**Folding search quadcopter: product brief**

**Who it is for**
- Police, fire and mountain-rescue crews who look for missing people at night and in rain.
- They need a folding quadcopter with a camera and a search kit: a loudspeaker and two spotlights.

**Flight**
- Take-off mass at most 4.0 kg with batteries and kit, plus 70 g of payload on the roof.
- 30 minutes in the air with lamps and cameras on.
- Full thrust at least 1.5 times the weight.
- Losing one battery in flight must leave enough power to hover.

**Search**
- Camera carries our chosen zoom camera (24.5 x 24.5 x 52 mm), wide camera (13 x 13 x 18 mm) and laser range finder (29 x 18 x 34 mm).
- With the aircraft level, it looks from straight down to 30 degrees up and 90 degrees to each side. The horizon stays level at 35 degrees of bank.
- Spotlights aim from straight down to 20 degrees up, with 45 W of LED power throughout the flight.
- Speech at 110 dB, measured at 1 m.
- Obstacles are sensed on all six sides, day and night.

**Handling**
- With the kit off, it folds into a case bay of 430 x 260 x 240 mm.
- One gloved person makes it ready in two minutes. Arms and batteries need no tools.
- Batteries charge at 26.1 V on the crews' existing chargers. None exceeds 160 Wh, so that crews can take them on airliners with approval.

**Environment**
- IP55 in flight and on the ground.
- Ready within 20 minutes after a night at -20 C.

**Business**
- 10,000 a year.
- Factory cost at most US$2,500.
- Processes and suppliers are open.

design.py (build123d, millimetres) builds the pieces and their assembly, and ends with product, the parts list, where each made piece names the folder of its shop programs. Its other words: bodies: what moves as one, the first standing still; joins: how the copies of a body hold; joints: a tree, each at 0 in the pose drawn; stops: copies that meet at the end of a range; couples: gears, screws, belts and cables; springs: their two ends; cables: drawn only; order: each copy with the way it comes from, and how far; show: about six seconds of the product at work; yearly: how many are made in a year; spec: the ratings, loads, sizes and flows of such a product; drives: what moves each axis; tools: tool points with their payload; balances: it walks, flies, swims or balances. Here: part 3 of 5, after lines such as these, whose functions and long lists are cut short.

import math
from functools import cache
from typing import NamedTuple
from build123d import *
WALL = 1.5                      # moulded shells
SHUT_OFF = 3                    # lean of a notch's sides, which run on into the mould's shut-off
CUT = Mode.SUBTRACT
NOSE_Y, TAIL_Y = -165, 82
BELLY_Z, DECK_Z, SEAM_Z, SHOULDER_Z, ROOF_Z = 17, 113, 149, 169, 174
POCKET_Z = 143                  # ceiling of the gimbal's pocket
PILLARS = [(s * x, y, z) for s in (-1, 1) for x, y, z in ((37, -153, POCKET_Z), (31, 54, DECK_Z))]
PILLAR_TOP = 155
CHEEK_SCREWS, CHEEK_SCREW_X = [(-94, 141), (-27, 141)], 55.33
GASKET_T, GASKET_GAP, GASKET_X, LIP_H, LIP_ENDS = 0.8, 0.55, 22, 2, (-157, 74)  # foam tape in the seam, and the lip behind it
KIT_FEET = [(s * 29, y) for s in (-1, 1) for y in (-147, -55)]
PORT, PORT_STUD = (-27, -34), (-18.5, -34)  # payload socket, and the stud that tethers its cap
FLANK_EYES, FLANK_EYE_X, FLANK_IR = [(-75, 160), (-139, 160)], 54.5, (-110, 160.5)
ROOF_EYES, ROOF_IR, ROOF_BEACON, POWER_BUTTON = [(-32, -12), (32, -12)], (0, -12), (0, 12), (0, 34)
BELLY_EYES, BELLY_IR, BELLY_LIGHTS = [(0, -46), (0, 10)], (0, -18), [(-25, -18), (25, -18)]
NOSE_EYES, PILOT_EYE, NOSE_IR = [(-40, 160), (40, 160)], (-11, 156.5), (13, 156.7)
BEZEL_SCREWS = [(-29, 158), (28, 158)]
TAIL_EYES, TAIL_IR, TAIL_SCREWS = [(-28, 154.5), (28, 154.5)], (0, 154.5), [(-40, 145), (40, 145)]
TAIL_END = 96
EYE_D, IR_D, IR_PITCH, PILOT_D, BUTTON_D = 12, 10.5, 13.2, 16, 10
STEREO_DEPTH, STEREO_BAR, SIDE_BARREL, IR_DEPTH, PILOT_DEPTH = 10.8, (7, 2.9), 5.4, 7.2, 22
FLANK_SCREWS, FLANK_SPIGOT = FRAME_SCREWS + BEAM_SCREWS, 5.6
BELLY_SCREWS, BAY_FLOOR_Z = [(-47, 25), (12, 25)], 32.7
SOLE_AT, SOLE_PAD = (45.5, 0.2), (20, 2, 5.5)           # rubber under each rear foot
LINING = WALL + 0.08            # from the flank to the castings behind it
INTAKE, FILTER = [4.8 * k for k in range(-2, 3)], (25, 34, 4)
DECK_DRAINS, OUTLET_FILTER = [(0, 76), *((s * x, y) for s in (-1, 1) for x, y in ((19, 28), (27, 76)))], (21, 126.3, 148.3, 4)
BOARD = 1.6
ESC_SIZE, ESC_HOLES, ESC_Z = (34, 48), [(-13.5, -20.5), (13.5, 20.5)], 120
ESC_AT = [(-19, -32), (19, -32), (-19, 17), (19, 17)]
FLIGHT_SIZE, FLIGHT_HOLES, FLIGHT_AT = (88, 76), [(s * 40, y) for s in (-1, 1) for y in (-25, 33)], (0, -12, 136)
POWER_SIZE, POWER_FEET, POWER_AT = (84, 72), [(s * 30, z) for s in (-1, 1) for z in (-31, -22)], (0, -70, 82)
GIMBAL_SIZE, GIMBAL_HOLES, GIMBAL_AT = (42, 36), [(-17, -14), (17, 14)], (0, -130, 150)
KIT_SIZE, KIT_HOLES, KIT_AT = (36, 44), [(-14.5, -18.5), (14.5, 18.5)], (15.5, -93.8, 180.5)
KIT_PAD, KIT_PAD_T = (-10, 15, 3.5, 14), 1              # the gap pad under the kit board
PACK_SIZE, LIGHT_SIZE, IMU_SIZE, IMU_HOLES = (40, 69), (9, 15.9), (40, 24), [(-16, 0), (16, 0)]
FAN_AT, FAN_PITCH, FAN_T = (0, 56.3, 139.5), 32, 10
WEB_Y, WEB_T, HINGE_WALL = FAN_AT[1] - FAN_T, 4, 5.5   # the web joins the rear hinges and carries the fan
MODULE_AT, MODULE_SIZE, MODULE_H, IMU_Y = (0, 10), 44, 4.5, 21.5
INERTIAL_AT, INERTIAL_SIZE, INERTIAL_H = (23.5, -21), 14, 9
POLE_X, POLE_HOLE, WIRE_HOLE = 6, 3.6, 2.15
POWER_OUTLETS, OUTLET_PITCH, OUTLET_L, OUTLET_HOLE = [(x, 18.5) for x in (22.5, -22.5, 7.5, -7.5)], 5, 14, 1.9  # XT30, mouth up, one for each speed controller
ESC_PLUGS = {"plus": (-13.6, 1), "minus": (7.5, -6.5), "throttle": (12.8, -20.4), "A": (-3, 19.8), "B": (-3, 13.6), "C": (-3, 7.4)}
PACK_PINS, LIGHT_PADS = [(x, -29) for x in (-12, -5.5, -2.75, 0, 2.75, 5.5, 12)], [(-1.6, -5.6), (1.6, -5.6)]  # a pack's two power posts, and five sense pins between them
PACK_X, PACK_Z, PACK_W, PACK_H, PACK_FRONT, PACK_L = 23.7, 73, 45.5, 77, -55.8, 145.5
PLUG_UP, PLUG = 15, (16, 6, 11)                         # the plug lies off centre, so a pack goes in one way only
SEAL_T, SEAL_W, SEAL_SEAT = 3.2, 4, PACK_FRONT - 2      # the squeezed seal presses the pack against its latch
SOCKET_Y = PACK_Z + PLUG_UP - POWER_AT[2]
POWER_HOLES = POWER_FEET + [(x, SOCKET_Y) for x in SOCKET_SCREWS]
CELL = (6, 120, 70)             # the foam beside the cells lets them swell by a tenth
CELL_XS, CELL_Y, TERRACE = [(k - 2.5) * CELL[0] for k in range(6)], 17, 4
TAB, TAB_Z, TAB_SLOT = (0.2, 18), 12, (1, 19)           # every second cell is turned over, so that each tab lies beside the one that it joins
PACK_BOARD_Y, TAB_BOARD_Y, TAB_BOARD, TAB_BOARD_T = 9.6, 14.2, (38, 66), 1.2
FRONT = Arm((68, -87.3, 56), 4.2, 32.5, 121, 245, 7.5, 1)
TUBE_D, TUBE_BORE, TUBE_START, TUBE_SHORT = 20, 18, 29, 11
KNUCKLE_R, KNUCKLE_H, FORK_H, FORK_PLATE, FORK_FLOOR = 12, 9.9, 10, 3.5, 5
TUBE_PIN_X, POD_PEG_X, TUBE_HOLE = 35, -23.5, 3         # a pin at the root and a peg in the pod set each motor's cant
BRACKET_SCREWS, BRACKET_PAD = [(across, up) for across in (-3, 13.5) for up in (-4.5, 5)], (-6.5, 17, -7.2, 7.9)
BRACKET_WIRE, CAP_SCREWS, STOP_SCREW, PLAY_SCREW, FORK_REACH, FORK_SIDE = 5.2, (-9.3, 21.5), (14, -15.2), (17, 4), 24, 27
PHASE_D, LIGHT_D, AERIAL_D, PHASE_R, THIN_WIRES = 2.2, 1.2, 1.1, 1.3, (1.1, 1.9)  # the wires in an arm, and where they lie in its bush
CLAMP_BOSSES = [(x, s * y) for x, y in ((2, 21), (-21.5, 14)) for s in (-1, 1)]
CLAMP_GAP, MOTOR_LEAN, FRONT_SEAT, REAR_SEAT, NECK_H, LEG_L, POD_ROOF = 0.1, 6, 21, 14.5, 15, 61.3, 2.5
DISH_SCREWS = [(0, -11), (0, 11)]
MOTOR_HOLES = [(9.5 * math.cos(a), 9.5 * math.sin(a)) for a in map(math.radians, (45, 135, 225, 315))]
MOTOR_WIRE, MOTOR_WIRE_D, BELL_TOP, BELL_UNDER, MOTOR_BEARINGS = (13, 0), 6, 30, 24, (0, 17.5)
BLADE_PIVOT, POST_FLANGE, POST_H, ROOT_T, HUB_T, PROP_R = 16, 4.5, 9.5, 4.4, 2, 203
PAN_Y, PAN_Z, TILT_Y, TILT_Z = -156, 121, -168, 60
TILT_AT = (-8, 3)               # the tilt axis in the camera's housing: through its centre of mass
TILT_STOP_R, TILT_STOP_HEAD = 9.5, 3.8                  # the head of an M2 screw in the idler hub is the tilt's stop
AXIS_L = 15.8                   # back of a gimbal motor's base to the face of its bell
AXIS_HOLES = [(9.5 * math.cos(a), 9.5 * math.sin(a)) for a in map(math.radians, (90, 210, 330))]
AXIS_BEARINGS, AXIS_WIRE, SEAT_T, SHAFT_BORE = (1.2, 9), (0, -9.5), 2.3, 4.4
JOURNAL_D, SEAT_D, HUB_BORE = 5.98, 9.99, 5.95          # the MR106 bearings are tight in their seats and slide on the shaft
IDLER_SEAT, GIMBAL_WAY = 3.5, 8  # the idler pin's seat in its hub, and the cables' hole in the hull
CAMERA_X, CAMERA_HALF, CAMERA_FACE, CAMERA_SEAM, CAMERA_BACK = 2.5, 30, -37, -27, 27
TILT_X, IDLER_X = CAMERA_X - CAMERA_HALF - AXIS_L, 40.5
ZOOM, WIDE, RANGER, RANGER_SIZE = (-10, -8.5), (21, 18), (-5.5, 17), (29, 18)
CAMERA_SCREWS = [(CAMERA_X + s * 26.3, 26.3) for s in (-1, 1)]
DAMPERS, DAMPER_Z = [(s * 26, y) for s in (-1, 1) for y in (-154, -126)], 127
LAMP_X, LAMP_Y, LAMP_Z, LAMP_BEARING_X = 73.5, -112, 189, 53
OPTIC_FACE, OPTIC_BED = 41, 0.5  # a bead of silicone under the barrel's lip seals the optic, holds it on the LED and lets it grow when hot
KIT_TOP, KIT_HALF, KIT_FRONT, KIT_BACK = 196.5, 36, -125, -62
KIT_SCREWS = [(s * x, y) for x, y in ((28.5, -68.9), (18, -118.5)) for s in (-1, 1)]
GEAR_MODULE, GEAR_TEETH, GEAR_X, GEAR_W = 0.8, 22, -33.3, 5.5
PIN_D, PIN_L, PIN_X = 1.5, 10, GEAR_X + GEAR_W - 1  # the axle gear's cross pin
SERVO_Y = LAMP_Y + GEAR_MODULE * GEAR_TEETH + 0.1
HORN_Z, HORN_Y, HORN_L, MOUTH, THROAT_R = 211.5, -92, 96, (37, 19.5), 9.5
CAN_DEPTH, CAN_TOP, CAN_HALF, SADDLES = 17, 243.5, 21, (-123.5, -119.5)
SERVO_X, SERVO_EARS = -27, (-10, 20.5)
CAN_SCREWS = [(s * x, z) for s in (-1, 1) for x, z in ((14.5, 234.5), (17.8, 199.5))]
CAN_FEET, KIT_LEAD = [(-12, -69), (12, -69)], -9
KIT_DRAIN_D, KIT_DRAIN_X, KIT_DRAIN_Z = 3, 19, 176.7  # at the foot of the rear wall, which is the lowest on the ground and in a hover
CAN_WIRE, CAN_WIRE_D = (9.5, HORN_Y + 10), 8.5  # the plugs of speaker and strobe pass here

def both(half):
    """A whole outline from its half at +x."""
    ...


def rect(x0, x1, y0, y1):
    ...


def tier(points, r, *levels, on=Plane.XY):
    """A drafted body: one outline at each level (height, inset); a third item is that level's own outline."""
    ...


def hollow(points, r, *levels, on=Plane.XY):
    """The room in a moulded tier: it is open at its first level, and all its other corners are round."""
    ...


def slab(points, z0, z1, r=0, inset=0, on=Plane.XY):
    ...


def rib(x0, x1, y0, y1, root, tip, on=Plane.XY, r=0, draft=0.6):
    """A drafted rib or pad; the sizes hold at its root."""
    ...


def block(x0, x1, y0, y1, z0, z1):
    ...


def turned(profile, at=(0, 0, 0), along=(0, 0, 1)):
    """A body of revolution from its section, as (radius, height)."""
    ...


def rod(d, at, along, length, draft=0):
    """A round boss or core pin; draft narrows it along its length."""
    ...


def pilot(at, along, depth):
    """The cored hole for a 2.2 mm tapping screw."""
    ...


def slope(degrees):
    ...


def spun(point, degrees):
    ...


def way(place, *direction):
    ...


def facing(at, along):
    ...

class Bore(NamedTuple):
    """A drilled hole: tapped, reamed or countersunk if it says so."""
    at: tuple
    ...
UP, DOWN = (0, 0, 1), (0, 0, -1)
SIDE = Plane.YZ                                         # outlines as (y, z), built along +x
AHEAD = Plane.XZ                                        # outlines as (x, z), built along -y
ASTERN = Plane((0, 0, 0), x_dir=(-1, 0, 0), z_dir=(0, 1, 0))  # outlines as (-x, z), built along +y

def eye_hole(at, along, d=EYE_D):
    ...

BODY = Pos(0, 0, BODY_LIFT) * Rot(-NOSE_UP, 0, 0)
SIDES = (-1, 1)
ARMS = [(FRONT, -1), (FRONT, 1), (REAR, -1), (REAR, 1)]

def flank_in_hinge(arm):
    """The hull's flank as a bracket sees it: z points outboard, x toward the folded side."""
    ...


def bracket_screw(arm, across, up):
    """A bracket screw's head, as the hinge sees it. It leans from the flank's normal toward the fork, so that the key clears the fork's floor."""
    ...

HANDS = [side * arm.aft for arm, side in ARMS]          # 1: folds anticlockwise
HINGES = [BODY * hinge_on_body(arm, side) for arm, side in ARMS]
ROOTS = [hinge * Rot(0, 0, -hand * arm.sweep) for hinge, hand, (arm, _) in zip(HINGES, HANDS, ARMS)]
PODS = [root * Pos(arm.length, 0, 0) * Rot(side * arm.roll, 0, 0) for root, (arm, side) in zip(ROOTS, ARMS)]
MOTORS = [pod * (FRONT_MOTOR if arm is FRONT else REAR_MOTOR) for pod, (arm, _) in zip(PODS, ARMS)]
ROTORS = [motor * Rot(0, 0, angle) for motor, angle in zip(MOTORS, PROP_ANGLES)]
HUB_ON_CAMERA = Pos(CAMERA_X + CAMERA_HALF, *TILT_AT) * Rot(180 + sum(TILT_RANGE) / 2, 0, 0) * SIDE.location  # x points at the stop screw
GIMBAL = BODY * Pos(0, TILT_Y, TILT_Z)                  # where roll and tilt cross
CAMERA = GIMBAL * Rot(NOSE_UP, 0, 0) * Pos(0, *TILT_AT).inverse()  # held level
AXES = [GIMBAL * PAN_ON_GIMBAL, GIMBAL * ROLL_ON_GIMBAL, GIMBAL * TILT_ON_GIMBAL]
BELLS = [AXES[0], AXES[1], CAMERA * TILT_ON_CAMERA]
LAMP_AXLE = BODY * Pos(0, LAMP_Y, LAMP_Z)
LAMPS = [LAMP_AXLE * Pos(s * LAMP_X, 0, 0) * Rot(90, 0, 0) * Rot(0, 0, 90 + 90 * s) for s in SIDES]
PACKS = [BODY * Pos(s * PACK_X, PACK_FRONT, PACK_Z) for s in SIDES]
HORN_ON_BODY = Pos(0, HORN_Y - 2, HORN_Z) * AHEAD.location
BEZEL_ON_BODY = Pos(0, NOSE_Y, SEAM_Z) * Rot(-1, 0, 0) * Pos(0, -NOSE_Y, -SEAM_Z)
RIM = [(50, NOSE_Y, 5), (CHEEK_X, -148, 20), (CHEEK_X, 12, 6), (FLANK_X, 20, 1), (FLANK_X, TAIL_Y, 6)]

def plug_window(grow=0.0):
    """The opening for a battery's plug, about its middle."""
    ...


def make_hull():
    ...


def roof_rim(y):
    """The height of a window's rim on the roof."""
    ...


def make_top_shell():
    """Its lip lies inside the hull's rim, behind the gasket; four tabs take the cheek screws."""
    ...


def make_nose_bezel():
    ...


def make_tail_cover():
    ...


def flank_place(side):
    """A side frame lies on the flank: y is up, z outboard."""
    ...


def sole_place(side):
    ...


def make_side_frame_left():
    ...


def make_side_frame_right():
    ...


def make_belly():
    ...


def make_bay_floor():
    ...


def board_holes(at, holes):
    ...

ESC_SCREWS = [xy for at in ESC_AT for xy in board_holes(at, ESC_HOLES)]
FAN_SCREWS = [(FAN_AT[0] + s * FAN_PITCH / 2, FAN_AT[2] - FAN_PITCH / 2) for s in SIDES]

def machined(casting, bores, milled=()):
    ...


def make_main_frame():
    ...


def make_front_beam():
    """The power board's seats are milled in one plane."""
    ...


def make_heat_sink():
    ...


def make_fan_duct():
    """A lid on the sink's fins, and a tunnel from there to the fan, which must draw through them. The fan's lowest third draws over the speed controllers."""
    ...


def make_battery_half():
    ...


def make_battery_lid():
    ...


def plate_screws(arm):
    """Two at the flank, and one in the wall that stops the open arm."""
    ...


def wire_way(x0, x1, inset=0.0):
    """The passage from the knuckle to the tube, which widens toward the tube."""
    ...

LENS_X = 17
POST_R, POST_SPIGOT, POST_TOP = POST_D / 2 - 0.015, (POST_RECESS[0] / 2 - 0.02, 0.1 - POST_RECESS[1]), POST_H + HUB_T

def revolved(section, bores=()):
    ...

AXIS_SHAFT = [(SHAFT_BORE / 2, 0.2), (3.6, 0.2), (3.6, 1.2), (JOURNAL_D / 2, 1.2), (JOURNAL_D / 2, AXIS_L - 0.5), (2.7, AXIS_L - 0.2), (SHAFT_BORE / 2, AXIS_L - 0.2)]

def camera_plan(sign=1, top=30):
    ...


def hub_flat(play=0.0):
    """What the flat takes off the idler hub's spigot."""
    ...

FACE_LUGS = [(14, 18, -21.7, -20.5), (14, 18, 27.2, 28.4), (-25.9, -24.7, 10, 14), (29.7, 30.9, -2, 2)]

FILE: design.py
def make_camera_face():
    """Four lugs centre it in the housing; the joint is sealed all round with silicone."""
    form = lambda w: tier(camera_plan(), 0, (-CAMERA_SEAM - bool(w), w), (-CAMERA_SEAM + 4, w + 0.1), (-CAMERA_FACE - w, w + 0.6, camera_plan(top=28.4)), on=AHEAD)
    corners = [rect(x - math.copysign(2.1, x), x + math.copysign(9, x), z - 2.1, z + 9) for x, z in CAMERA_SCREWS]
    with BuildPart() as room:
        add(form(1.3))
        add([tier(corner, 2.1, (-CAMERA_SEAM - 2, -1.25), (-CAMERA_FACE, -1.45), on=AHEAD) for corner in corners], mode=CUT)
        add([tier(rect(*lug), 0, (-CAMERA_SEAM - 2, -0.6), (-CAMERA_FACE, -0.75), on=AHEAD) for lug in FACE_LUGS], mode=CUT)
    with BuildPart() as face:
        add(form(0))
        add(turned([(0, -1), (15.3, -1), (15.3, 0), (14.3, 0.8), (0, 0.8)], (ZOOM[0], CAMERA_FACE, ZOOM[1]), (0, -1, 0)))
        add(turned([(0, -1), (7.8, -1), (7.8, 0), (7.3, 0.5), (0, 0.5)], (WIDE[0], CAMERA_FACE, WIDE[1]), (0, -1, 0)))
        add(room.part, mode=CUT)
        add([rib(*lug, -CAMERA_SEAM + 0.5, -CAMERA_SEAM - 1.5, on=AHEAD) for lug in FACE_LUGS])
        add([rod(d + 0.1, (x, CAMERA_FACE - 1, z), (0, 1, 0), 3, -1.2) for (x, z), d in ((ZOOM, 24), (WIDE, EYE_D))], mode=CUT)
        (x, z), (wide, high) = RANGER, RANGER_SIZE
        add(tier(rect(x - wide / 2, x + wide / 2, z - high / 2, z + high / 2), 1, (-CAMERA_FACE - 1.6, -0.09), (-CAMERA_FACE + 1, -0.03), on=AHEAD), mode=CUT)
        add([tier(corner, 2.1, (-CAMERA_SEAM + 2, 0), (-CAMERA_FACE + 1, -0.15), on=AHEAD) for corner in corners], mode=CUT)  # notches for the screws' heads
        add([rod(2.3, (x, CAMERA_SEAM + 1, z), (0, -1, 0), 4) for x, z in CAMERA_SCREWS], mode=CUT)
    return face.part


HUB_H = IDLER_X - 0.5 - CAMERA_X - CAMERA_HALF
IDLER_HUB = [(0, -1.5), (12, -1.5), (12, 0), (14, 0), (14, HUB_H - 0.3), (13.7, HUB_H), (3.3, HUB_H), (3, HUB_H - 0.3), (3, HUB_H - IDLER_SEAT), (0, HUB_H - IDLER_SEAT)]
IDLER_BORES = [Bore((0, 0, HUB_H - IDLER_SEAT), DOWN, 3, HUB_H - IDLER_SEAT + 2.5, tap=True), Bore((TILT_STOP_R, 0, HUB_H), DOWN, 2, 5, tap=True)]
IDLER_END = 4.5 + AXIS_BEARINGS[0] + IDLER_SEAT
IDLER_PIN = [(1.6, AXIS_SHAFT[0][1]), *AXIS_SHAFT[1:4], (JOURNAL_D / 2, IDLER_END - 0.3), (2.7, IDLER_END), (1.6, IDLER_END)]


def make_idler_hub():
    """Solid brass: it balances the tilt motor about the roll axis."""
    return machined(revolved(IDLER_HUB), IDLER_BORES, [hub_flat()])


def make_idler_pin():
    """It slides through its bearing into the hub's seat, and a screw holds it there: nothing is pressed once the camera is in the yoke."""
    return revolved(IDLER_PIN)


# ---------------------------------------------------------------- search kit
def axle_way():
    """The lamp axle's bore, with the seats of its bearings."""
    seat = [(4.2, LAMP_BEARING_X - 1.5), (4.2, LAMP_BEARING_X), (5, LAMP_BEARING_X), (5, LAMP_BEARING_X + 3), (4.2, LAMP_BEARING_X + 3), (4.2, LAMP_BEARING_X + 6)]
    return turned([(0, -seat[-1][1]), *((r, -x) for r, x in reversed(seat)), *seat, (0, seat[-1][1])], (0, LAMP_Y, LAMP_Z), (1, 0, 0))


def kit_half(far, foot):
    """Half of the kit's housing, from the lamp axle's height to far, with the axle's tubes and bearing seats."""
    up = math.copysign(1, far - LAMP_Z)
    plan = rect(-KIT_HALF, KIT_HALF, KIT_FRONT, KIT_BACK)
    axle = (0, LAMP_Y, LAMP_Z)
    hump = rect(-KIT_HALF + 0.3, SERVO_X + 1.5, KIT_FRONT + 0.4, SERVO_Y + 12.5)
    form = lambda body, w: [body(plan, 4, (LAMP_Z - up * bool(w), w), (far - up * w, w + 0.3))] + ([] if foot else [body(hump, 3, (far - 3, w), (LAMP_Z + 12.3 - w, w + 0.2))])
    end = LAMP_BEARING_X + 4.5
    with BuildPart() as half:
        add(form(tier, 0))
        add(turned([(0, -end), (6.3, -end), (7, -end + 1), (7.2, -30), (7.2, 30), (7, end - 1), (6.3, end), (0, end)], axle, (1, 0, 0)))
        add([slab([(s * (KIT_HALF - 1), LAMP_Y + 5), (s * (end - 2), LAMP_Y + 5), (s * (KIT_HALF - 1), LAMP_Y + 26)], LAMP_Z - 1.2, LAMP_Z + 1.2) for s in SIDES])  # gussets
        add(block(-70, 70, -140, -50, *sorted((LAMP_Z, LAMP_Z - up * 20))), mode=CUT)
        add(form(tier if foot else hollow, WALL), mode=CUT)
        add(axle_way(), mode=CUT)
    return half.part


SERVO_SCREWS = [(SERVO_X + 12, SERVO_Y + y) for y in SERVO_EARS]


KIT_POSTS = ([Bore((x, y, LAMP_Z), DOWN, 2, 7, tap=True) for x, y in KIT_SCREWS] + [Bore((x, y, LAMP_Z - 0.75), DOWN, 2, 4.5, tap=True) for x, y in SERVO_SCREWS]
             + [Bore((x, y, KIT_AT[2]), DOWN, 2, 4, tap=True) for x, y in board_holes(KIT_AT, KIT_HOLES)])
KIT_DRAINS = [Bore((s * KIT_DRAIN_X, KIT_BACK, KIT_DRAIN_Z), (0, -1, 0), KIT_DRAIN_D, 3) for s in SIDES]


def kit_wall(y):
    """The wall beside a foot, and the way out from it."""
    return (KIT_FRONT, -1) if y < KIT_FRONT else (KIT_BACK, 1)


def kit_foot_form(x, y):
    """A foot's outline, which widens up to the seam."""
    wall, out = kit_wall(y)
    root, toe = wall - out * 1.4, y + out * 5
    return tier([(x - 4.5, root), (x + 4.5, root), (x + 4.5, toe, 4.4), (x - 4.5, toe, 4.4)], 0, *((z, (ROOF_Z + 2.5 - z) * slope(SHUT_OFF)) for z in (ROOF_Z, LAMP_Z)))


def kit_lead_notch():
    return rib(KIT_LEAD - 2.05, KIT_LEAD + 2.05, KIT_BACK - 3, KIT_BACK + 1, LAMP_Z + 1, LAMP_Z - 4.2, draft=SHUT_OFF)


def kit_base_casting():
    """It is the kit board's heat sink: its floor rises to a gap pad under the board."""
    posts, seat, top = [post.at for post in KIT_POSTS], board_holes(KIT_AT, rect(*KIT_PAD)), KIT_AT[2] - KIT_PAD_T
    with BuildPart() as base:
        add(kit_half(ROOF_Z, True))
        for x, y in KIT_FEET:
            wall, out = kit_wall(y)
            root, toe, sole = wall - out * 1.4, y + out * 6, ROOF_Z + 2.5
            section = [(root, ROOF_Z), (toe, ROOF_Z), (toe, sole), (wall + out * 0.45, sole), (wall + out * 0.15, LAMP_Z), (root, LAMP_Z)]
            add(slab(section, x - 6, x + 6, on=SIDE) & kit_foot_form(x, y))
            if y < KIT_FRONT:                           # gusset on the long foot
                add(tier(rect(x - 0.9, x + 0.9, y + 3.2, root), 0, (ROOF_Z + 2, 0), (LAMP_Z - 4, 0.12, rect(x - 0.9, x + 0.9, wall - 2, root))))
        add([rod(5, (x, y, ROOF_Z + 1), UP, z - ROOF_Z - 1, 0.8) for x, y, z in posts])
        add(tier(seat, 1, (ROOF_Z + 1, -0.5), (top, 0)))
        add(tier(seat, 2.5, (ROOF_Z - 1, 1), (top - 2, 1.6)), mode=CUT)
        add([rod(3.4, (x, y, ROOF_Z - 1), UP, 5) for x, y in KIT_FEET], mode=CUT)
        add(kit_lead_notch(), mode=CUT)
    return base.part


def make_kit_base():
    return machined(kit_base_casting(), KIT_POSTS + KIT_DRAINS)


def make_kit_cover():
    with BuildPart() as cover:
        add(kit_half(KIT_TOP, False))
        add([rib(-7, 7, y - 0.8, y + 0.8, KIT_TOP - 0.5, KIT_TOP + 8) for y in SADDLES])
        add(HORN_ON_BODY * horn_form(-0.05), mode=CUT)  # the horn is bonded into both saddles
        add([rod(6.5, (x, y, KIT_TOP - 1), DOWN, KIT_TOP - 1 - LAMP_Z, 1) for x, y in KIT_SCREWS] + [rod(4.6, (x, y, KIT_TOP - 1), DOWN, 5, 1) for x, y in CAN_FEET])
        add([rod(4.3, (x, y, LAMP_Z + 2), UP, 8, -0.6) for x, y in KIT_SCREWS] + [rod(2.5, (x, y, LAMP_Z - 1), UP, 4) for x, y in KIT_SCREWS], mode=CUT)
        add([rod(1.7, (x, y, KIT_TOP + 1), DOWN, 9) for x, y in CAN_FEET] + [rod(CAN_WIRE_D, (*CAN_WIRE, KIT_TOP + 1), DOWN, 4)], mode=CUT)
    return cover.part


CAN_PLAN = [(CAN_HALF, KIT_TOP - 0.6, 3), (CAN_HALF - 0.7, CAN_TOP - 7, 6), (0, CAN_TOP, 38), (0.7 - CAN_HALF, CAN_TOP - 7, 6), (-CAN_HALF, KIT_TOP - 0.6, 3)]


def can_cores():
    """The flat underside, with the feet's holes and the wires' way."""
    return {"-Z": [block(-25, 25, HORN_Y - 5, KIT_BACK, 160, KIT_TOP), rod(CAN_WIRE_D, (*CAN_WIRE, KIT_TOP - 1), UP, 2.7), *(rod(2.5, (x, y, KIT_TOP - 1), UP, 3.2) for x, y in CAN_FEET)]}


def make_speaker_can():
    form = lambda w: tier(CAN_PLAN, 0, (HORN_Y - bool(w), w * 1.1), (HORN_Y + CAN_DEPTH - w, w * 1.1 + 0.3), on=ASTERN)
    with BuildPart() as room:
        add(form(WALL))
        add([rod(4.6, (x, HORN_Y - 2, z), (0, 1, 0), 22, -0.6) for x, z in CAN_SCREWS], mode=CUT)
    with BuildPart() as can:
        add(form(0))
        add([rib(x - 0.8, x + 0.8, CAN_TOP - 4.6 - x * x / 62, CAN_TOP - 0.8 - x * x / 62, HORN_Y + 1, HORN_Y + CAN_DEPTH - 1, on=ASTERN) for x in (3.2 * k for k in range(-5, 6))])
        add([rib(x - 4, x + 4, KIT_TOP - 0.5, KIT_TOP + 2.06, HORN_Y + CAN_DEPTH - 1, y + 4, on=ASTERN) for x, y in CAN_FEET])
        add(room.part, mode=CUT)
        add([pilot((x, HORN_Y, z), (0, 1, 0), 12) for x, z in CAN_SCREWS] + [eye_hole((0, HORN_Y + CAN_DEPTH - 3, 231), (0, 1, 0), 8)], mode=CUT)
        add(can_cores()["-Z"], mode=CUT)
    return can.part

def make_speaker_front():
    plan = [(x, max(z, KIT_TOP + 0.1), r) for x, z, r in CAN_PLAN]
    with BuildPart() as front:
        add(tier(plan, 0, (-HORN_Y, 0), (-HORN_Y + 1, 0.05), (-HORN_Y + 2, 0.9), on=AHEAD))
        add(turned([(0, 1), (13.5, 1), (13.5, 2), (THROAT_R + 1.3, 5), (0, 5)], (0, HORN_Y, HORN_Z), (0, -1, 0)))
        add(turned([(0, -1), (THROAT_R - WALL, -1), (THROAT_R - WALL, 2), (THROAT_R + 0.05, 2), (THROAT_R + 0.2, 6), (0, 6)], (0, HORN_Y, HORN_Z), (0, -1, 0)), mode=CUT)
        add([rod(2.5, (x, HORN_Y + 1, z), (0, -1, 0), 4) for x, z in CAN_SCREWS], mode=CUT)
    return front.part


def horn_form(w):
    """From a round throat to a mouth with round corners, flaring ever faster."""
    sections, count = [], 10
    for k in range(count + 1):
        t = k / count
        a = THROAT_R + (MOUTH[0] - THROAT_R) * (0.12 * t + 0.88 * t ** 2.3) - w * (1 + 0.15 * t * t)
        b = THROAT_R + (MOUTH[1] - THROAT_R) * (0.2 * t + 0.8 * t ** 2.2) - w
        power = 2 / (2 + 1.7 * t * t)
        swell = lambda v: math.copysign(abs(v) ** power, v)
        points = [(a * swell(round(math.cos(u), 9)), b * swell(round(math.sin(u), 9)), t * HORN_L) for u in (math.pi * j / 12 for j in range(24))]
        sections.append(Wire([Edge.make_spline(points, periodic=True, parameters=list(range(25)))]))
    return Solid.make_loft(sections)


def make_horn():
    with BuildPart() as horn:
        add(horn_form(0))
        add(horn_form(WALL), mode=CUT)
    return horn.part


LAMP_NECK = LAMP_X - LAMP_BEARING_X - 5.2


def lamp_cores():
    return {"+X": [rod(5.5, (4, 0, 0), (1, 0, 0), 40), block(LAMP_NECK, 50, -7, 7, -7, 9)]}


def lamp_sink_casting():
    """z points along the beam, x toward the housing."""
    with BuildPart() as sink:
        add(turned([(0, -14), (8.5, -14), (9.5, -13), (9.9, 3), (14.2, 4), (14.3, 8), (12.48, 8), (12.4, 10.5), (0, 10.5)]))
        with PolarLocations(0, 15, 35, 290, endpoint=True):
            add(tier(rect(8, 18, -0.95, 0.95), 0, (8, 0), (-20, 0.3, rect(8, 17.4, -0.95, 0.95))))
        add(slab(both([(5.8, -6, 5.7), (6, 8)]), 5, LAMP_NECK, on=SIDE))
        add([rod(13.6, (0, 0, 10.5), DOWN, 21, 2), *lamp_cores()["+X"]], mode=CUT)
    return sink.part


LAMP_GRUB = LAMP_NECK - 3.2
LAMP_BORES = [Bore((LAMP_NECK, 0, 0), (-1, 0, 0), 6, 10.5, ream=True), Bore((LAMP_GRUB, 0, -6), UP, 3, 4.4, tap=True, spot=0.3)]
LAMP_BARREL = [(12.5, 8), (13.5, 8), (13.5, 41.6), (13.1, 42), (11.7, 42), (11.7, OPTIC_FACE + OPTIC_BED), (12.5, OPTIC_FACE + OPTIC_BED)]
AXLE_HALF, AXLE_D = LAMP_X - 5.5, 5.98  # a slip fit in the lamps and in its bearings, which are bonded


def make_lamp_sink():
    return machined(lamp_sink_casting(), LAMP_BORES)


def make_lamp_barrel():
    return revolved(LAMP_BARREL)


AXLE_BORES = [Bore((0, 3, 14), (0, -1, 0), 3, 1.8, spot=0.3), Bore((0, 3, PIN_X), (0, -1, 0), PIN_D, 7.5, ream=True, spot=0.3)]


def make_lamp_axle():
    """A tube; the lamps' wires enter by its side."""
    return revolved(rect(2, AXLE_D / 2, -AXLE_HALF, AXLE_HALF), AXLE_BORES)


def gear(bore):
    """Involute spur gear, 20 degrees, with 0.1 of backlash."""
    pitch = GEAR_MODULE * GEAR_TEETH / 2
    base, involute = pitch * math.cos(math.radians(20)), lambda a: math.tan(a) - a
    half = lambda r: (math.pi * GEAR_MODULE / 2 - 0.05) / (2 * pitch) + involute(math.radians(20)) - involute(math.acos(min(base / r, 1)))
    polar = lambda r, a: (r * math.cos(a), r * math.sin(a))
    radii, root, edges = (base, pitch, pitch + GEAR_MODULE), pitch - 1.25 * GEAR_MODULE, []
    for k in range(GEAR_TEETH):
        a, b = 2 * math.pi * k / GEAR_TEETH, 2 * math.pi * (k + 1) / GEAR_TEETH
        up, down = [polar(r, a - half(r)) for r in radii], [polar(r, a + half(r)) for r in reversed(radii)]
        gap = [down[-1], polar(root, a + half(base)), polar(root, b - half(base)), polar(base, b - half(base))]
        edges += [Edge.make_three_point_arc(*up), Edge.make_line(up[-1], down[0]), Edge.make_three_point_arc(*down), *map(Edge.make_line, gap, gap[1:])]
    with BuildPart() as wheel:
        extrude(Face(Wire(edges)), GEAR_W, UP)
        add(bore, mode=CUT)
        add(turned([(4.4, -1), (4.6, 2.6), (6.3, 2.6), (6.5, -1)]), mode=CUT)  # cored out
    return wheel.part


def servo_stub(d, z0, length):
    """The servo's output: round, with a flat."""
    return rod(d, (0, 0, z0), UP, length) - block(d / 2 - 0.8, 5, -5, 5, z0 - 1, z0 + length + 1)


def make_axle_gear():
    """The cross pin lies in the slot in its face."""
    slot = Rot(0, 0, -180 / GEAR_TEETH) * block(-PIN_L / 2 - 0.2, PIN_L / 2 + 0.2, -PIN_D / 2, PIN_D / 2, PIN_X - GEAR_X - PIN_D / 2, GEAR_W + 1)
    return gear([rod(AXLE_D - 0.08, (0, 0, -1), UP, GEAR_W + 2), slot])


def make_servo_gear():
    return gear(servo_stub(4.92, -1, GEAR_W + 2))


# ---------------------------------------------------------------- circuit boards, bare
def board(size, holes=(), d=2.2, thick=BOARD, leads=()):
    """leads: the large holes for power wires and blades, as (place, diameter)."""
    with BuildPart() as pcb:
        with BuildSketch():
            RectangleRounded(*size, 2)
            for at, hole in (*((at, d) for at in holes), *leads):
                with Locations(at):
                    Circle(hole / 2, mode=CUT)
        extrude(amount=thick)
    return pcb.part


def make_power_board():
    blades = [((s * PACK_X + t * POLE_X, SOCKET_Y), POLE_HOLE) for s in SIDES for t in SIDES]
    return board(POWER_SIZE, POWER_HOLES, 2.7, leads=blades + [((x + s * OUTLET_PITCH / 2, y), OUTLET_HOLE) for x, y in POWER_OUTLETS for s in SIDES])


def make_speed_controller():
    return board(ESC_SIZE, ESC_HOLES, leads=[(ESC_PLUGS[pad], WIRE_HOLE) for pad in ("plus", "minus", *"ABC")])


def make_flight_board():
    return board(FLIGHT_SIZE, FLIGHT_HOLES, 2.7)


def make_gimbal_board():
    return board(GIMBAL_SIZE, GIMBAL_HOLES, 2.4)


def make_camera_board():
    return board(IMU_SIZE, IMU_HOLES)


def make_kit_board():
    return board(KIT_SIZE, KIT_HOLES, 2.4)


def make_battery_board():
    return board(PACK_SIZE, leads=[(at, POLE_HOLE) for at in ((-POLE_X, PLUG_UP), (POLE_X, PLUG_UP), PACK_PINS[0], PACK_PINS[-1])])


TAB_PLACES = [(x, s * TAB_Z) for x in CELL_XS for s in SIDES]


def make_tab_board():
    """It puts the cells in series: each tab is soldered along its whole width in a plated slot."""
    with BuildPart() as pcb:
        add(board(TAB_BOARD, thick=TAB_BOARD_T, leads=[(at, POLE_HOLE) for at in (PACK_PINS[0], PACK_PINS[-1])]))
        with BuildSketch():
            with Locations(*TAB_PLACES):
                SlotOverall(TAB_SLOT[1], TAB_SLOT[0], rotation=90)
        extrude(amount=TAB_BOARD_T, mode=CUT)
    return pcb.part


def make_light_board():
    return board(LIGHT_SIZE, thick=1)


# ---------------------------------------------------------------- bought parts, to their outer sizes
def screw(d, length, head, high, point=0.0, socket=True):
    r = d / 2
    tip = [(0.2, -length), (r, point - length)] if point else [(r * 0.77, -length), (r, d * 0.12 - length)]
    with BuildPart() as part:
        add(turned([(0, -length), *tip, (r, 0), (head / 2, 0), (head / 2, high * 0.4), (head * 0.32, high), (0, high)]))
        with BuildSketch(Plane.XY.offset(high)):
            if socket:
                RegularPolygon(d * 0.33, 6, major_radius=False)
            else:
                Rectangle(d, d * 0.25)
                Rectangle(d * 0.25, d)
        extrude(amount=-high * 0.6, mode=CUT)
    return part.part


def tapping(d, length):
    return screw(d, length, d * 1.9, d * 0.83, d * 0.8, False)


def button_head(d, length):
    return screw(d, length, d * 1.9, d * 0.55)


def pan_head(d, length):
    return screw(d, length, d * 2, d * 0.8, socket=False)


def cap_head(d, length):
    with BuildPart() as part:
        add(turned([(0, -length), (d * 0.38, -length), (d / 2, d * 0.12 - length), (d / 2, 0), (d * 0.95, 0), (d * 0.95, d), (0, d)]))
        with BuildSketch(Plane.XY.offset(d)):
            RegularPolygon(d * 0.38, 6, major_radius=False)
        extrude(amount=-d * 0.55, mode=CUT)
    return part.part


def countersunk(d, length):
    return revolved([(0, -length), (d * 0.4, -length), (d / 2, 0.3 - length), (d / 2, -d * 0.62), (d * 1.12, 0), (1, 0), (1, -1.2), (0, -1.2)])


def grub(d, length):
    return revolved([(0, -length), (d * 0.38, -length), (d / 2, d * 0.12 - length), (d / 2, 0), (d / 4, 0), (d / 4, -1.2), (0, -1.2)])


def ring(bore, outside, z0, z1, edge=0.0):
    with BuildPart() as part:
        with BuildSketch(Plane.XZ) as section:
            Polygon(*rect(bore / 2, outside / 2, z0, z1), align=None)
            if edge:
                chamfer(section.vertices(), edge)
        revolve(axis=Axis.Z)
    return part.part


def e_clip():
    with BuildPart() as clip:
        add(ring(3.2, 7, 0, 0.6))
        add(slab([(0, -1.3), (4, -1.9), (4, 1.9), (0, 1.3)], -1, 1), mode=CUT)
    return clip.part


def stator(bore, outside, z0, z1, coil):
    """Twelve teeth, each with its winding."""
    r0, r1 = bore / 2, outside / 2
    with BuildPart() as part:
        add(ring(bore, bore + (r1 - r0) * 0.4, z0, z1, 0.15))
        with PolarLocations(0, 12):
            add(block(r0 + 0.4, r1 - 0.4, -r1 * 0.06, r1 * 0.06, z0, z1))
            add(block(r1 * 0.92, r1 * 0.98, -r1 * 0.19, r1 * 0.19, z0, z1))
            add(slab(rect(-r1 * 0.125, r1 * 0.125, z0 - coil, z1 + coil), max(r1 * 0.53, r0 + 1.1), r1 * 0.9, r1 * 0.08, on=SIDE))
    return part.part


def magnet_ring(bore, iron, outside, z0, z1, m0, m1):
    """A steel ring with fourteen magnets."""
    with BuildPart() as part:
        add(ring(iron, outside, z0, z1, 0.15))
        with PolarLocations(0, 14):
            add(block(bore / 2, iron / 2, -bore * 0.09, bore * 0.09, m0, m1))
    return part.part


def lens_barrel(d, length, at=(0, 0, 0)):
    """A lens in its barrel; the rim lies at z = 0."""
    return turned([(0, -length), (d / 2, -length), (d / 2, -0.3), (d / 2 - 0.3, 0), (d * 0.4, 0), (d * 0.3, -d * 0.09), (d * 0.18, -d * 0.04), (0, -d * 0.02)], at)


def optic(d, barrel, size, depth, windows=((0, 0),)):
    with BuildPart() as part:
        add(slab(rect(-size[0] / 2, size[0] / 2, -size[1] / 2, size[1] / 2), -depth, -barrel, min(size) * 0.3))
        add([lens_barrel(d, barrel, (x, y, 0)) for x, y in windows])
    return part.part


def stereo_camera(eyes, barrel, bar=None):
    """Two cameras on one metal bar, calibrated as a pair. Their shoulders seat on the cover."""
    half, (wide, thick) = math.dist(*eyes) / 2, STEREO_BAR
    with BuildPart() as part:
        add([Pos(s * half, 0) * optic(EYE_D, barrel, (13, 13), STEREO_DEPTH) for s in SIDES])
        add(bar or block(-half, half, -wide / 2, wide / 2, -STEREO_DEPTH, thick - STEREO_DEPTH))
    return part.part


def nose_bar():
    """It arches over the pilot camera."""
    (half, z), back = NOSE_EYES[1], -STEREO_DEPTH
    centre = (PILOT_EYE[0], PILOT_EYE[1] - z, back)
    with BuildPart() as bar:
        add([block(-half, half, 0.8, 5.3, back, back + STEREO_BAR[1]), rod(PILOT_D + 9.6, centre, UP, STEREO_BAR[1])])
        add([block(-half, half, -20, 0.8, back, 0), rod(PILOT_D + 0.6, centre, UP, STEREO_BAR[1])], mode=CUT)
    return bar.part


def push_button():
    r = BUTTON_D / 2
    return revolved([(0, -6), (r, -6), (r, 0), (r + 0.8, 0), (r + 0.6, 0.6), (r - 1, 0.6), (r - 1, 0.3), (r - 1.4, 0.3), (r - 1.6, 1), (0, 1.1)])


def cell():
    """A pouch, whose two tabs come out of the sealed terrace at its front end, and lie against one wall of their slots."""
    (thick, long, high), (foil, wide), aside = CELL, TAB, (TAB_SLOT[0] - TAB[0]) / 2 - 0.05
    with BuildPart() as part:
        add(slab(rect(CELL_Y + TERRACE, CELL_Y + long, -high / 2, high / 2), -thick / 2, thick / 2, 3, on=SIDE))
        add(block(aside - 0.4, aside + 0.4, CELL_Y, CELL_Y + TERRACE, 3 - high / 2, high / 2 - 3))
        add([block(aside - foil / 2, aside + foil / 2, TAB_BOARD_Y - TAB_BOARD_T - 0.8, CELL_Y, s * TAB_Z - wide / 2, s * TAB_Z + wide / 2) for s in SIDES])
    return part.part


def cell_header():
    """It stands between the tab board and the battery board; its five thin sense pins aren't drawn."""
    with BuildPart() as part:
        add(block(-15, 15, PACK_BOARD_Y, TAB_BOARD_Y - TAB_BOARD_T, PACK_PINS[0][1] - 2.5, PACK_PINS[0][1] + 2.5))
        add([rod(POLE_HOLE - 0.1, (x, PACK_BOARD_Y - BOARD - 0.5, z), (0, 1, 0), TAB_BOARD_Y - PACK_BOARD_Y + BOARD + 1) for x, z in (PACK_PINS[0], PACK_PINS[-1])])
    return part.part


def bush_potting():
    """Silicone that fills the inner end of a hinge's bush round its five wires."""
    wires = [(spun((PHASE_R, 0), 120 * k), PHASE_D) for k in range(3)] + [((THIN_WIRES[0], s * THIN_WIRES[1]), LIGHT_D) for s in SIDES]
    with BuildPart() as part:
        add(rod(6.4, (0, 0, -LINING - HINGE_WALL), UP, HINGE_WALL))
        add([rod(d + 0.1, (x, y, -10), UP, 10) for (x, y), d in wires], mode=CUT)
    return part.solids().sort_by(SortBy.VOLUME)[-1]


def port_cap():
    """It lies folded back beside the kit's plug; its tongue fills the socket when the kit is off."""
    reach = PORT_STUD[0] - PORT[0]
    with BuildPart() as part:
        add([slab(rect(-2, reach, -2.5, 2.5), 0, 0.8, 1.5), slab(rect(reach - 4.5, reach + 4.5, -7.5, 7.5), 0, 1.5, 2.5)])
        add([slab(rect(reach - 1.3, reach + 1.3, -4.2, 4.2), 1, 4.2, 1.2),
             turned([(0, 0), (1.3, 0), (1.3, WALL), (1.7, WALL), (1, WALL + 1.5), (0, WALL + 1.5)], (0, 0, 0), DOWN)])  # the tether's barbed stud
    return part.part


def battery_plug():
    """Its contacts lie inside the tongue, whose tip is tapered."""
    wide, high, long = PLUG
    with BuildPart() as part:
        add(block(-9.9, 9.9, 0, 8, -5, 5))
        add(tier(rect(-wide / 2, wide / 2, -high / 2, high / 2), 0, (0, 0), (long - 2, 0), (long, 0.8), on=AHEAD))
    return part.part


def battery_socket():
    """Its funnel finds a plug that is 2 mm off, and its floor stays clear of the tongue."""
    return boxes((-11, 11, -6, 6, 0, 8), less=[tier(plug_window(), 0, (0.7, 1.3), (5.5, 1.3), (8, 0))])


def lamp_seal():
    """It fills the room between the optic's rim and the barrel's lip."""
    (mouth, lip), (bore, _) = LAMP_BARREL[-2:]
    return revolved(rect(mouth, bore, OPTIC_FACE, lip))


def foam_frame(plan, width, thick, r=0):
    with BuildPart() as part:
        add(slab(plan, 0, thick, r))
        add(slab(plan, -1, thick + 1, r, width), mode=CUT)
    return part.part


def shell_gasket():
    """Foam tape along one side of the hull's rim, drawn at its free thickness."""
    return foam_frame(both(RIM), WALL, GASKET_T) & block(GASKET_X, 60, NOSE_Y - 1, TAIL_Y + 1, -1, 2)


def dowel(d, length):
    return revolved([(0, 0), (d * 0.4, 0), (d / 2, d / 10), (d / 2, length - d / 10), (d * 0.4, length), (0, length)])


def beacon(d):
    return revolved([(0, -6), (d / 2, -6), (d / 2, 0.3), (d * 0.35, 1), (0, 1.3)])


def range_finder():
    with BuildPart() as part:
        add(slab(rect(-RANGER_SIZE[0] / 2, RANGER_SIZE[0] / 2, -RANGER_SIZE[1] / 2, RANGER_SIZE[1] / 2), -34, 0, 1))
    return part.part


def fan():
    with BuildPart() as part:
        with BuildSketch():
            RectangleRounded(40, 40, 3.5)
            Circle(19, mode=CUT)
            Circle(9)
            with PolarLocations(14, 7):
                Rectangle(12, 2.5, rotation=25)
            with GridLocations(FAN_PITCH, FAN_PITCH, 2, 2):
                Circle(1.7, mode=CUT)
        extrude(amount=FAN_T)
    return part.part


def boxes(*spans, less=()):
    """A part that is one or more blocks."""
    with BuildPart() as part:
        add([block(*span) for span in spans])
        if less:
            add(list(less), mode=CUT)
    return part.part


def damper():
    """A silicone grommet on a flanged steel sleeve."""
    neck = PAN_Z + AXIS_L - DAMPER_Z
    return revolved([(1.5, 0), (7, 0), (8, 1), (8, 4), (6, 6), (7, 8), (7, neck), (4, neck), (4, neck + SEAT_T), (5.3, neck + SEAT_T), (4.5, POCKET_Z - DAMPER_Z), (1.5, POCKET_Z - DAMPER_Z)])


def root_sleeve():
    """A silicone tube, which takes the shape of the passage that it lines."""
    with BuildPart() as part:
        add(wire_way(10, TUBE_START - 1, -0.04))
        add(wire_way(9, TUBE_START, 0.6), mode=CUT)
    return part.part


def payload_socket():
    """Its mouth is USB Type-C: 8.4 x 2.6."""
    with BuildPart() as part:
        add(slab(rect(-4, 4, -7, 7), -8, 0, 2))
        add(block(-1.3, 1.3, -4.2, 4.2, -6.5, 1), mode=CUT)
    return part.part


def servo_case():
    holes = [rod(2.4, (12, y, -2), UP, 4) for y in SERVO_EARS]
    return boxes((0, 24, -6, 16.5, -5.9, 5.9), (8.5, 15.5, SERVO_EARS[0] - 2.6, SERVO_EARS[1] + 2.6, -0.75, 0.75), less=[*holes, rod(5.1, (-1, 0, 0), (1, 0, 0), 5)])


def tube(arm, side):
    """Cut and drilled for its arm: the angle between the two holes is the motor's cant. Root, tube and pod are bonded in a jig."""
    peg = way(Rot(side * arm.roll, 0, 0), *(UP if arm is FRONT else DOWN))
    with BuildPart() as part:
        add(SIDE.location * ring(TUBE_BORE, TUBE_D, TUBE_START, arm.length - TUBE_SHORT))
        add([rod(TUBE_HOLE + 0.04, (TUBE_PIN_X, 0, 0), DOWN, TUBE_D), rod(TUBE_HOLE + 0.04, (arm.length + POD_PEG_X, 0, 0), peg, TUBE_D)], mode=CUT)
    return part.part


# ---------------------------------------------------------------- where the small parts are
FLIP = Rot(180, 0, 0)
FORKS = list(zip(HINGES, HANDS, (arm for arm, _ in ARMS)))
CLAMPS = [pod * FLIP for pod in PODS[:2]] + PODS[2:]    # the half that the clamp screws pass through
MOUNTS = PODS[:2] + [pod * FLIP for pod in PODS[2:]]
LENSES = [pod * Pos(LENS_X, 0, 0) * SIDE.location for pod in PODS]
DISHES = [pod * Pos(0, 0, NECK_H) for pod in PODS[2:]]
FLANKS = [BODY * flank_place(s) for s in SIDES]
BEZEL = BODY * BEZEL_ON_BODY
POWER = BODY * Pos(*POWER_AT) * ASTERN.location
FLIGHT = BODY * Pos(*FLIGHT_AT)
FAN = BODY * Pos(*FAN_AT) * AHEAD.location
INTAKE_WALL = BODY * Plane((0, -97.3, 127.1), x_dir=(1, 0, 0), z_dir=(0, 37.75, 25.6)).location  # inside the gimbal's pocket's back wall
IMU = CAMERA * Pos(CAMERA_X, IMU_Y, 0) * AHEAD.location
IDLER = GIMBAL * facing((IDLER_X + 4 + AXIS_BEARINGS[0], 0, 0), (-1, 0, 0))
AXLE_BEARINGS = [LAMP_AXLE * facing((s * LAMP_BEARING_X, 0, 0), (s, 0, 0)) for s in SIDES]
SERVO = BODY * Pos(SERVO_X, SERVO_Y, LAMP_Z)
SERVO_OUT = SERVO * Pos(GEAR_X - SERVO_X, 0, 0) * SIDE.location
FORWARD, AFT = (0, -1, 0), (0, 1, 0)


def looking(at, along, across):
    return Plane(at, x_dir=across, z_dir=along).location


def on_roof(x, y):
    return BODY * Pos(x, y, roof_rim(y))


def between(eyes):
    return [(a + b) / 2 for a, b in zip(*eyes)]


STEREO = {"nose": BEZEL * looking((0, NOSE_Y - 11.2, NOSE_EYES[0][1]), FORWARD, (1, 0, 0)),
          **{name: BODY * looking((s * FLANK_EYE_X, *between(FLANK_EYES)), (s, 0, 0), AFT) for name, s in zip(("right", "left"), SIDES)},
          "roof": on_roof(*between(ROOF_EYES)),
          "tail": BODY * looking((0, TAIL_END + 0.2, TAIL_EYES[0][1]), AFT, (1, 0, 0)),
          "belly": BODY * looking((*between(BELLY_EYES), BELLY_Z - 0.2), DOWN, AFT)}
RANGERS = [BEZEL * looking((NOSE_IR[0], NOSE_Y - 10.7, NOSE_IR[1]), FORWARD, UP), *(BODY * looking((s * (FLANK_EYE_X - 0.3), *FLANK_IR), (s, 0, 0), AFT) for s in SIDES),
           on_roof(*ROOF_IR), BODY * looking((TAIL_IR[0], TAIL_END + 0.2, TAIL_IR[1]), AFT, (1, 0, 0)), BODY * Pos(*BELLY_IR, BELLY_Z - 0.2) * FLIP]
PILOT = BEZEL * looking((PILOT_EYE[0], NOSE_Y - 11.2, PILOT_EYE[1]), FORWARD, (1, 0, 0))
BEACONS = [on_roof(*ROOF_BEACON), *(BODY * Pos(x, y, BELLY_Z) * FLIP for x, y in BELLY_LIGHTS)]
PACK_BUTTONS = [pack * facing((0, PACK_L, PLUG_UP), AFT) for pack in PACKS]
PACK_SEALS = [BODY * Pos(s * PACK_X, SEAL_SEAT, PACK_Z + PLUG_UP) * ASTERN.location for s in SIDES]
BUSHES = [hinge * flank_in_hinge(arm).location * Pos(hand * BRACKET_WIRE, 0) * Rot(0, 0, 90 - 90 * hand) for hinge, hand, arm in FORKS]
GASKETS = [BODY * Pos(0, 0, SEAM_Z + GASKET_T) * Rot(0, 180, 0), BODY * Pos(0, 0, SEAM_Z)]

# Each screw's place: the middle under its head, z toward the driver.
SCREWS = {
    "Motor screw": [motor * Pos(x, y, -POD_ROOF) * FLIP for motor in MOTORS for x, y in MOTOR_HOLES],
    "Blade screw": [rotor * Pos(s * BLADE_PIVOT, 0, BELL_TOP + POST_TOP + 0.5) for rotor in ROTORS for s in (1, -1)],
    "Clamp screw": [half * Pos(x, y, 5.5) for half in CLAMPS for x, y in CLAMP_BOSSES],
    "Dish screw": [dish * Pos(x + 3, y, 2) for dish in DISHES for x, y in DISH_SCREWS],
    "Bracket screw": [hinge * bracket_screw(arm, hand * across, up) * Pos(0, 0, -0.04) for hinge, hand, arm in FORKS for across, up in BRACKET_SCREWS],
    "Plate screw": [hinge * Pos(x, hand * y, FORK_H + FORK_PLATE) for hinge, hand, arm in FORKS for x, y in plate_screws(arm)],
    "Play screw": [root * Pos(PLAY_SCREW[0], hand * PLAY_SCREW[1], KNUCKLE_H + 3) for root, hand in zip(ROOTS, HANDS)],
    "Side frame screw": [place * Pos(s * y, z, 2) for place, s in zip(FLANKS, SIDES) for y, z in FLANK_SCREWS],
    "Belly screw": [place * Pos(s * y, z, 2) for place, s in zip(FLANKS, SIDES) for y, z in BELLY_SCREWS],
    "Shell screw": [BODY * Pos(x, y, PILLAR_TOP - 2) * FLIP for x, y, _ in PILLARS],
    "Cheek screw": [BODY * facing((s * CHEEK_SCREW_X, y, z), (s, 0, 0)) for s in SIDES for y, z in CHEEK_SCREWS],
    "Bezel screw": [BEZEL * facing((x, NOSE_Y + 1.41, z), AFT) for x, z in BEZEL_SCREWS],
    "Tail screw": [BODY * facing((x, TAIL_Y + 2, z), AFT) for x, z in TAIL_SCREWS],
    "Controller screw": [BODY * Pos(x, y, ESC_Z + BOARD) for x, y in ESC_SCREWS],
    "Flight board screw": [FLIGHT * Pos(x, y, BOARD) for x, y in FLIGHT_HOLES],
    "Power board screw": [POWER * Pos(x, y, BOARD) for x, y in POWER_HOLES],
    "Gimbal board screw": [BODY * Pos(x, y, GIMBAL_AT[2] + BOARD) for x, y in board_holes(GIMBAL_AT, GIMBAL_HOLES)],
    "Fan screw": [BODY * facing((x, FAN_AT[1], z), AFT) for x, z in FAN_SCREWS],
    "Damper screw": [BODY * Pos(x, y, DAMPER_Z) * FLIP for x, y in DAMPERS],
    "Base screw": [axis * Pos(x, y, -SEAT_T) * FLIP for axis in AXES for x, y in AXIS_HOLES],
    "Bell screw": [bell * Pos(x, y, AXIS_L + (SEAT_T if k < 2 else 1.82 + (TILT_AT[0] - y) * slope(0.65))) for k, bell in enumerate(BELLS) for x, y in AXIS_HOLES],
    "Idler screw": [IDLER * Pos(0, 0, IDLER_PIN[0][1]) * FLIP],
    "Tilt stop screw": [CAMERA * HUB_ON_CAMERA * Pos(TILT_STOP_R, 0, HUB_H)],
    "Camera screw": [CAMERA * facing((x, CAMERA_SEAM - 2, z), FORWARD) for x, z in CAMERA_SCREWS],
    "Camera board screw": [IMU * Pos(x, y, BOARD) for x, y in IMU_HOLES],
    "Kit screw": [BODY * Pos(x, y, ROOF_Z + 2.5) for x, y in KIT_FEET],
    "Kit cover screw": [BODY * Pos(x, y, LAMP_Z + 2) for x, y in KIT_SCREWS],
    "Kit board screw": [BODY * Pos(x, y, KIT_AT[2] + BOARD) for x, y in board_holes(KIT_AT, KIT_HOLES)],
    "Servo screw": [BODY * Pos(x, y, LAMP_Z + 0.75) for x, y in SERVO_SCREWS],
    "Can screw": [BODY * Pos(x, y, KIT_TOP + 2) for x, y in CAN_FEET],
    "Speaker screw": [BODY * facing((x, HORN_Y - 2, z), FORWARD) for x, z in CAN_SCREWS],
    "Lamp set screw": [lamp * Pos(LAMP_GRUB, 0, -6) * FLIP for lamp in LAMPS],
}


def copies(piece, places):
    return [place * piece for place in places]


if __name__ == "__main__":
    tapping_short, tapping_long, m2, m2_5 = tapping(2.2, 6.5), tapping(2.2, 9.5), pan_head(2, 5), pan_head(2.5, 6)
    small_outer, small_inner = ring(7.4, 10, 0, 3, 0.15), ring(6, 7.3, 0, 3, 0.15)
    windings, magnets = stator(12, 35, 8.5, 19.5, 2), magnet_ring(35.6, 40.6, 43, 5, 23, 8.5, 19.5)
    assembly = Compound(children=[
        BODY * make_hull(),  # Hull-1
        BODY * make_top_shell(),  # Top shell-1
        *copies(shell_gasket(), GASKETS),  # Shell gasket
        BEZEL * make_nose_bezel(),  # Nose bezel-1
        BODY * make_tail_cover(),  # Tail cover-1
        FLANKS[0] * make_side_frame_right(),  # Side frame right-1
        FLANKS[1] * make_side_frame_left(),  # Side frame left-1
        *copies(boxes((-SOLE_PAD[0] / 2, SOLE_PAD[0] / 2, 0, SOLE_PAD[1], 0.2, SOLE_PAD[2] + 0.2)), [place * sole_place(s) for place, s in zip(FLANKS, SIDES)]),  # Foot pad
        BODY * make_belly(),  # Belly-1

        BODY * make_bay_floor(),  # Bay floor-1
        BODY * make_main_frame(),  # Main frame-1
        BODY * make_front_beam(),  # Front beam-1
        POWER * make_power_board(),  # Power board-1
        *copies(battery_socket(), [POWER * Pos(s * PACK_X, SOCKET_Y, BOARD) for s in (1, -1)]),  # Battery socket
        *copies(foam_frame(plug_window(SEAL_W), SEAL_W, SEAL_T, 5), PACK_SEALS),  # Battery seal
        *copies(make_speed_controller(), [BODY * Pos(x, y, ESC_Z) for x, y in ESC_AT]),  # Speed controller
        FLIGHT * make_flight_board(),  # Flight board-1
        FLIGHT * Pos(*MODULE_AT, BOARD) * boxes((-MODULE_SIZE / 2, MODULE_SIZE / 2, -MODULE_SIZE / 2, MODULE_SIZE / 2, 0, MODULE_H)),  # Vision and radio module-1
        FLIGHT * Pos(*MODULE_AT, BOARD + MODULE_H) * Rot(0, 0, 90) * make_heat_sink(),  # Heat sink-1
        FLIGHT * Pos(*INERTIAL_AT, BOARD) * slab(rect(*[-INERTIAL_SIZE / 2, INERTIAL_SIZE / 2] * 2), 0, INERTIAL_H, 1),  # Inertial module-1
        FAN * fan(),  # Fan-1
        BODY * make_fan_duct(),  # Fan duct-1
        INTAKE_WALL * boxes((-FILTER[0] / 2, FILTER[0] / 2, -FILTER[1] / 2, FILTER[1] / 2, 0, FILTER[2])),  # Intake filter-1
        BODY * boxes((-OUTLET_FILTER[0], OUTLET_FILTER[0], TAIL_END - WALL - OUTLET_FILTER[3], TAIL_END - WALL, *OUTLET_FILTER[1:3])),  # Outlet filter-1
        BODY * Pos(*GIMBAL_AT) * make_gimbal_board(),  # Gimbal board-1
        BODY * Pos(0, PAN_Y, POCKET_Z + WALL) * revolved([(1.2, -3), (3.6, -3), (GIMBAL_WAY / 2 + 0.1, -2), (GIMBAL_WAY / 2 + 0.1, 0), (5.5, 0), (5.5, 1.2), (1.2, 1.2)]),  # Gimbal grommet-1
        STEREO["nose"] * stereo_camera(NOSE_EYES, 1.5, nose_bar()),  # Nose stereo camera-1
        *copies(stereo_camera(FLANK_EYES, SIDE_BARREL), [STEREO[name] for name in ("right", "left", "roof")]),  # Long stereo camera
        *copies(stereo_camera(TAIL_EYES, WALL + 0.2), [STEREO["tail"], STEREO["belly"]]),  # Short stereo camera
        *copies(optic(IR_D, 4.9, (25, 11.5), IR_DEPTH, [(-IR_PITCH / 2, 0), (IR_PITCH / 2, 0)]), RANGERS),  # Infrared ranger
        PILOT * optic(PILOT_D, STEREO_DEPTH + 0.6, (17.5, 17.5), PILOT_DEPTH),  # Pilot camera-1
        on_roof(*POWER_BUTTON) * push_button(),  # Power button-1
        *copies(beacon(EYE_D), BEACONS),  # Beacon
        BODY * Pos(*PORT, ROOF_Z) * payload_socket(),  # Payload socket-1
        BODY * Pos(*PORT_STUD, ROOF_Z) * port_cap(),  # Port cap-1

        *copies(make_battery_half(), PACKS),  # Battery half
        *copies(make_battery_lid(), PACKS),  # Battery lid
        *copies(cell(), [pack * Pos(x, 0, 0) for pack in PACKS for x in CELL_XS]),  # Cell
        *copies(slab(rect(24, 130, -32, 32), 3 * CELL[0], PACK_W / 2 - WALL, 3, on=SIDE), [pack * Rot(0, turn, 0) for pack in PACKS for turn in (0, 180)]),  # Cell heater
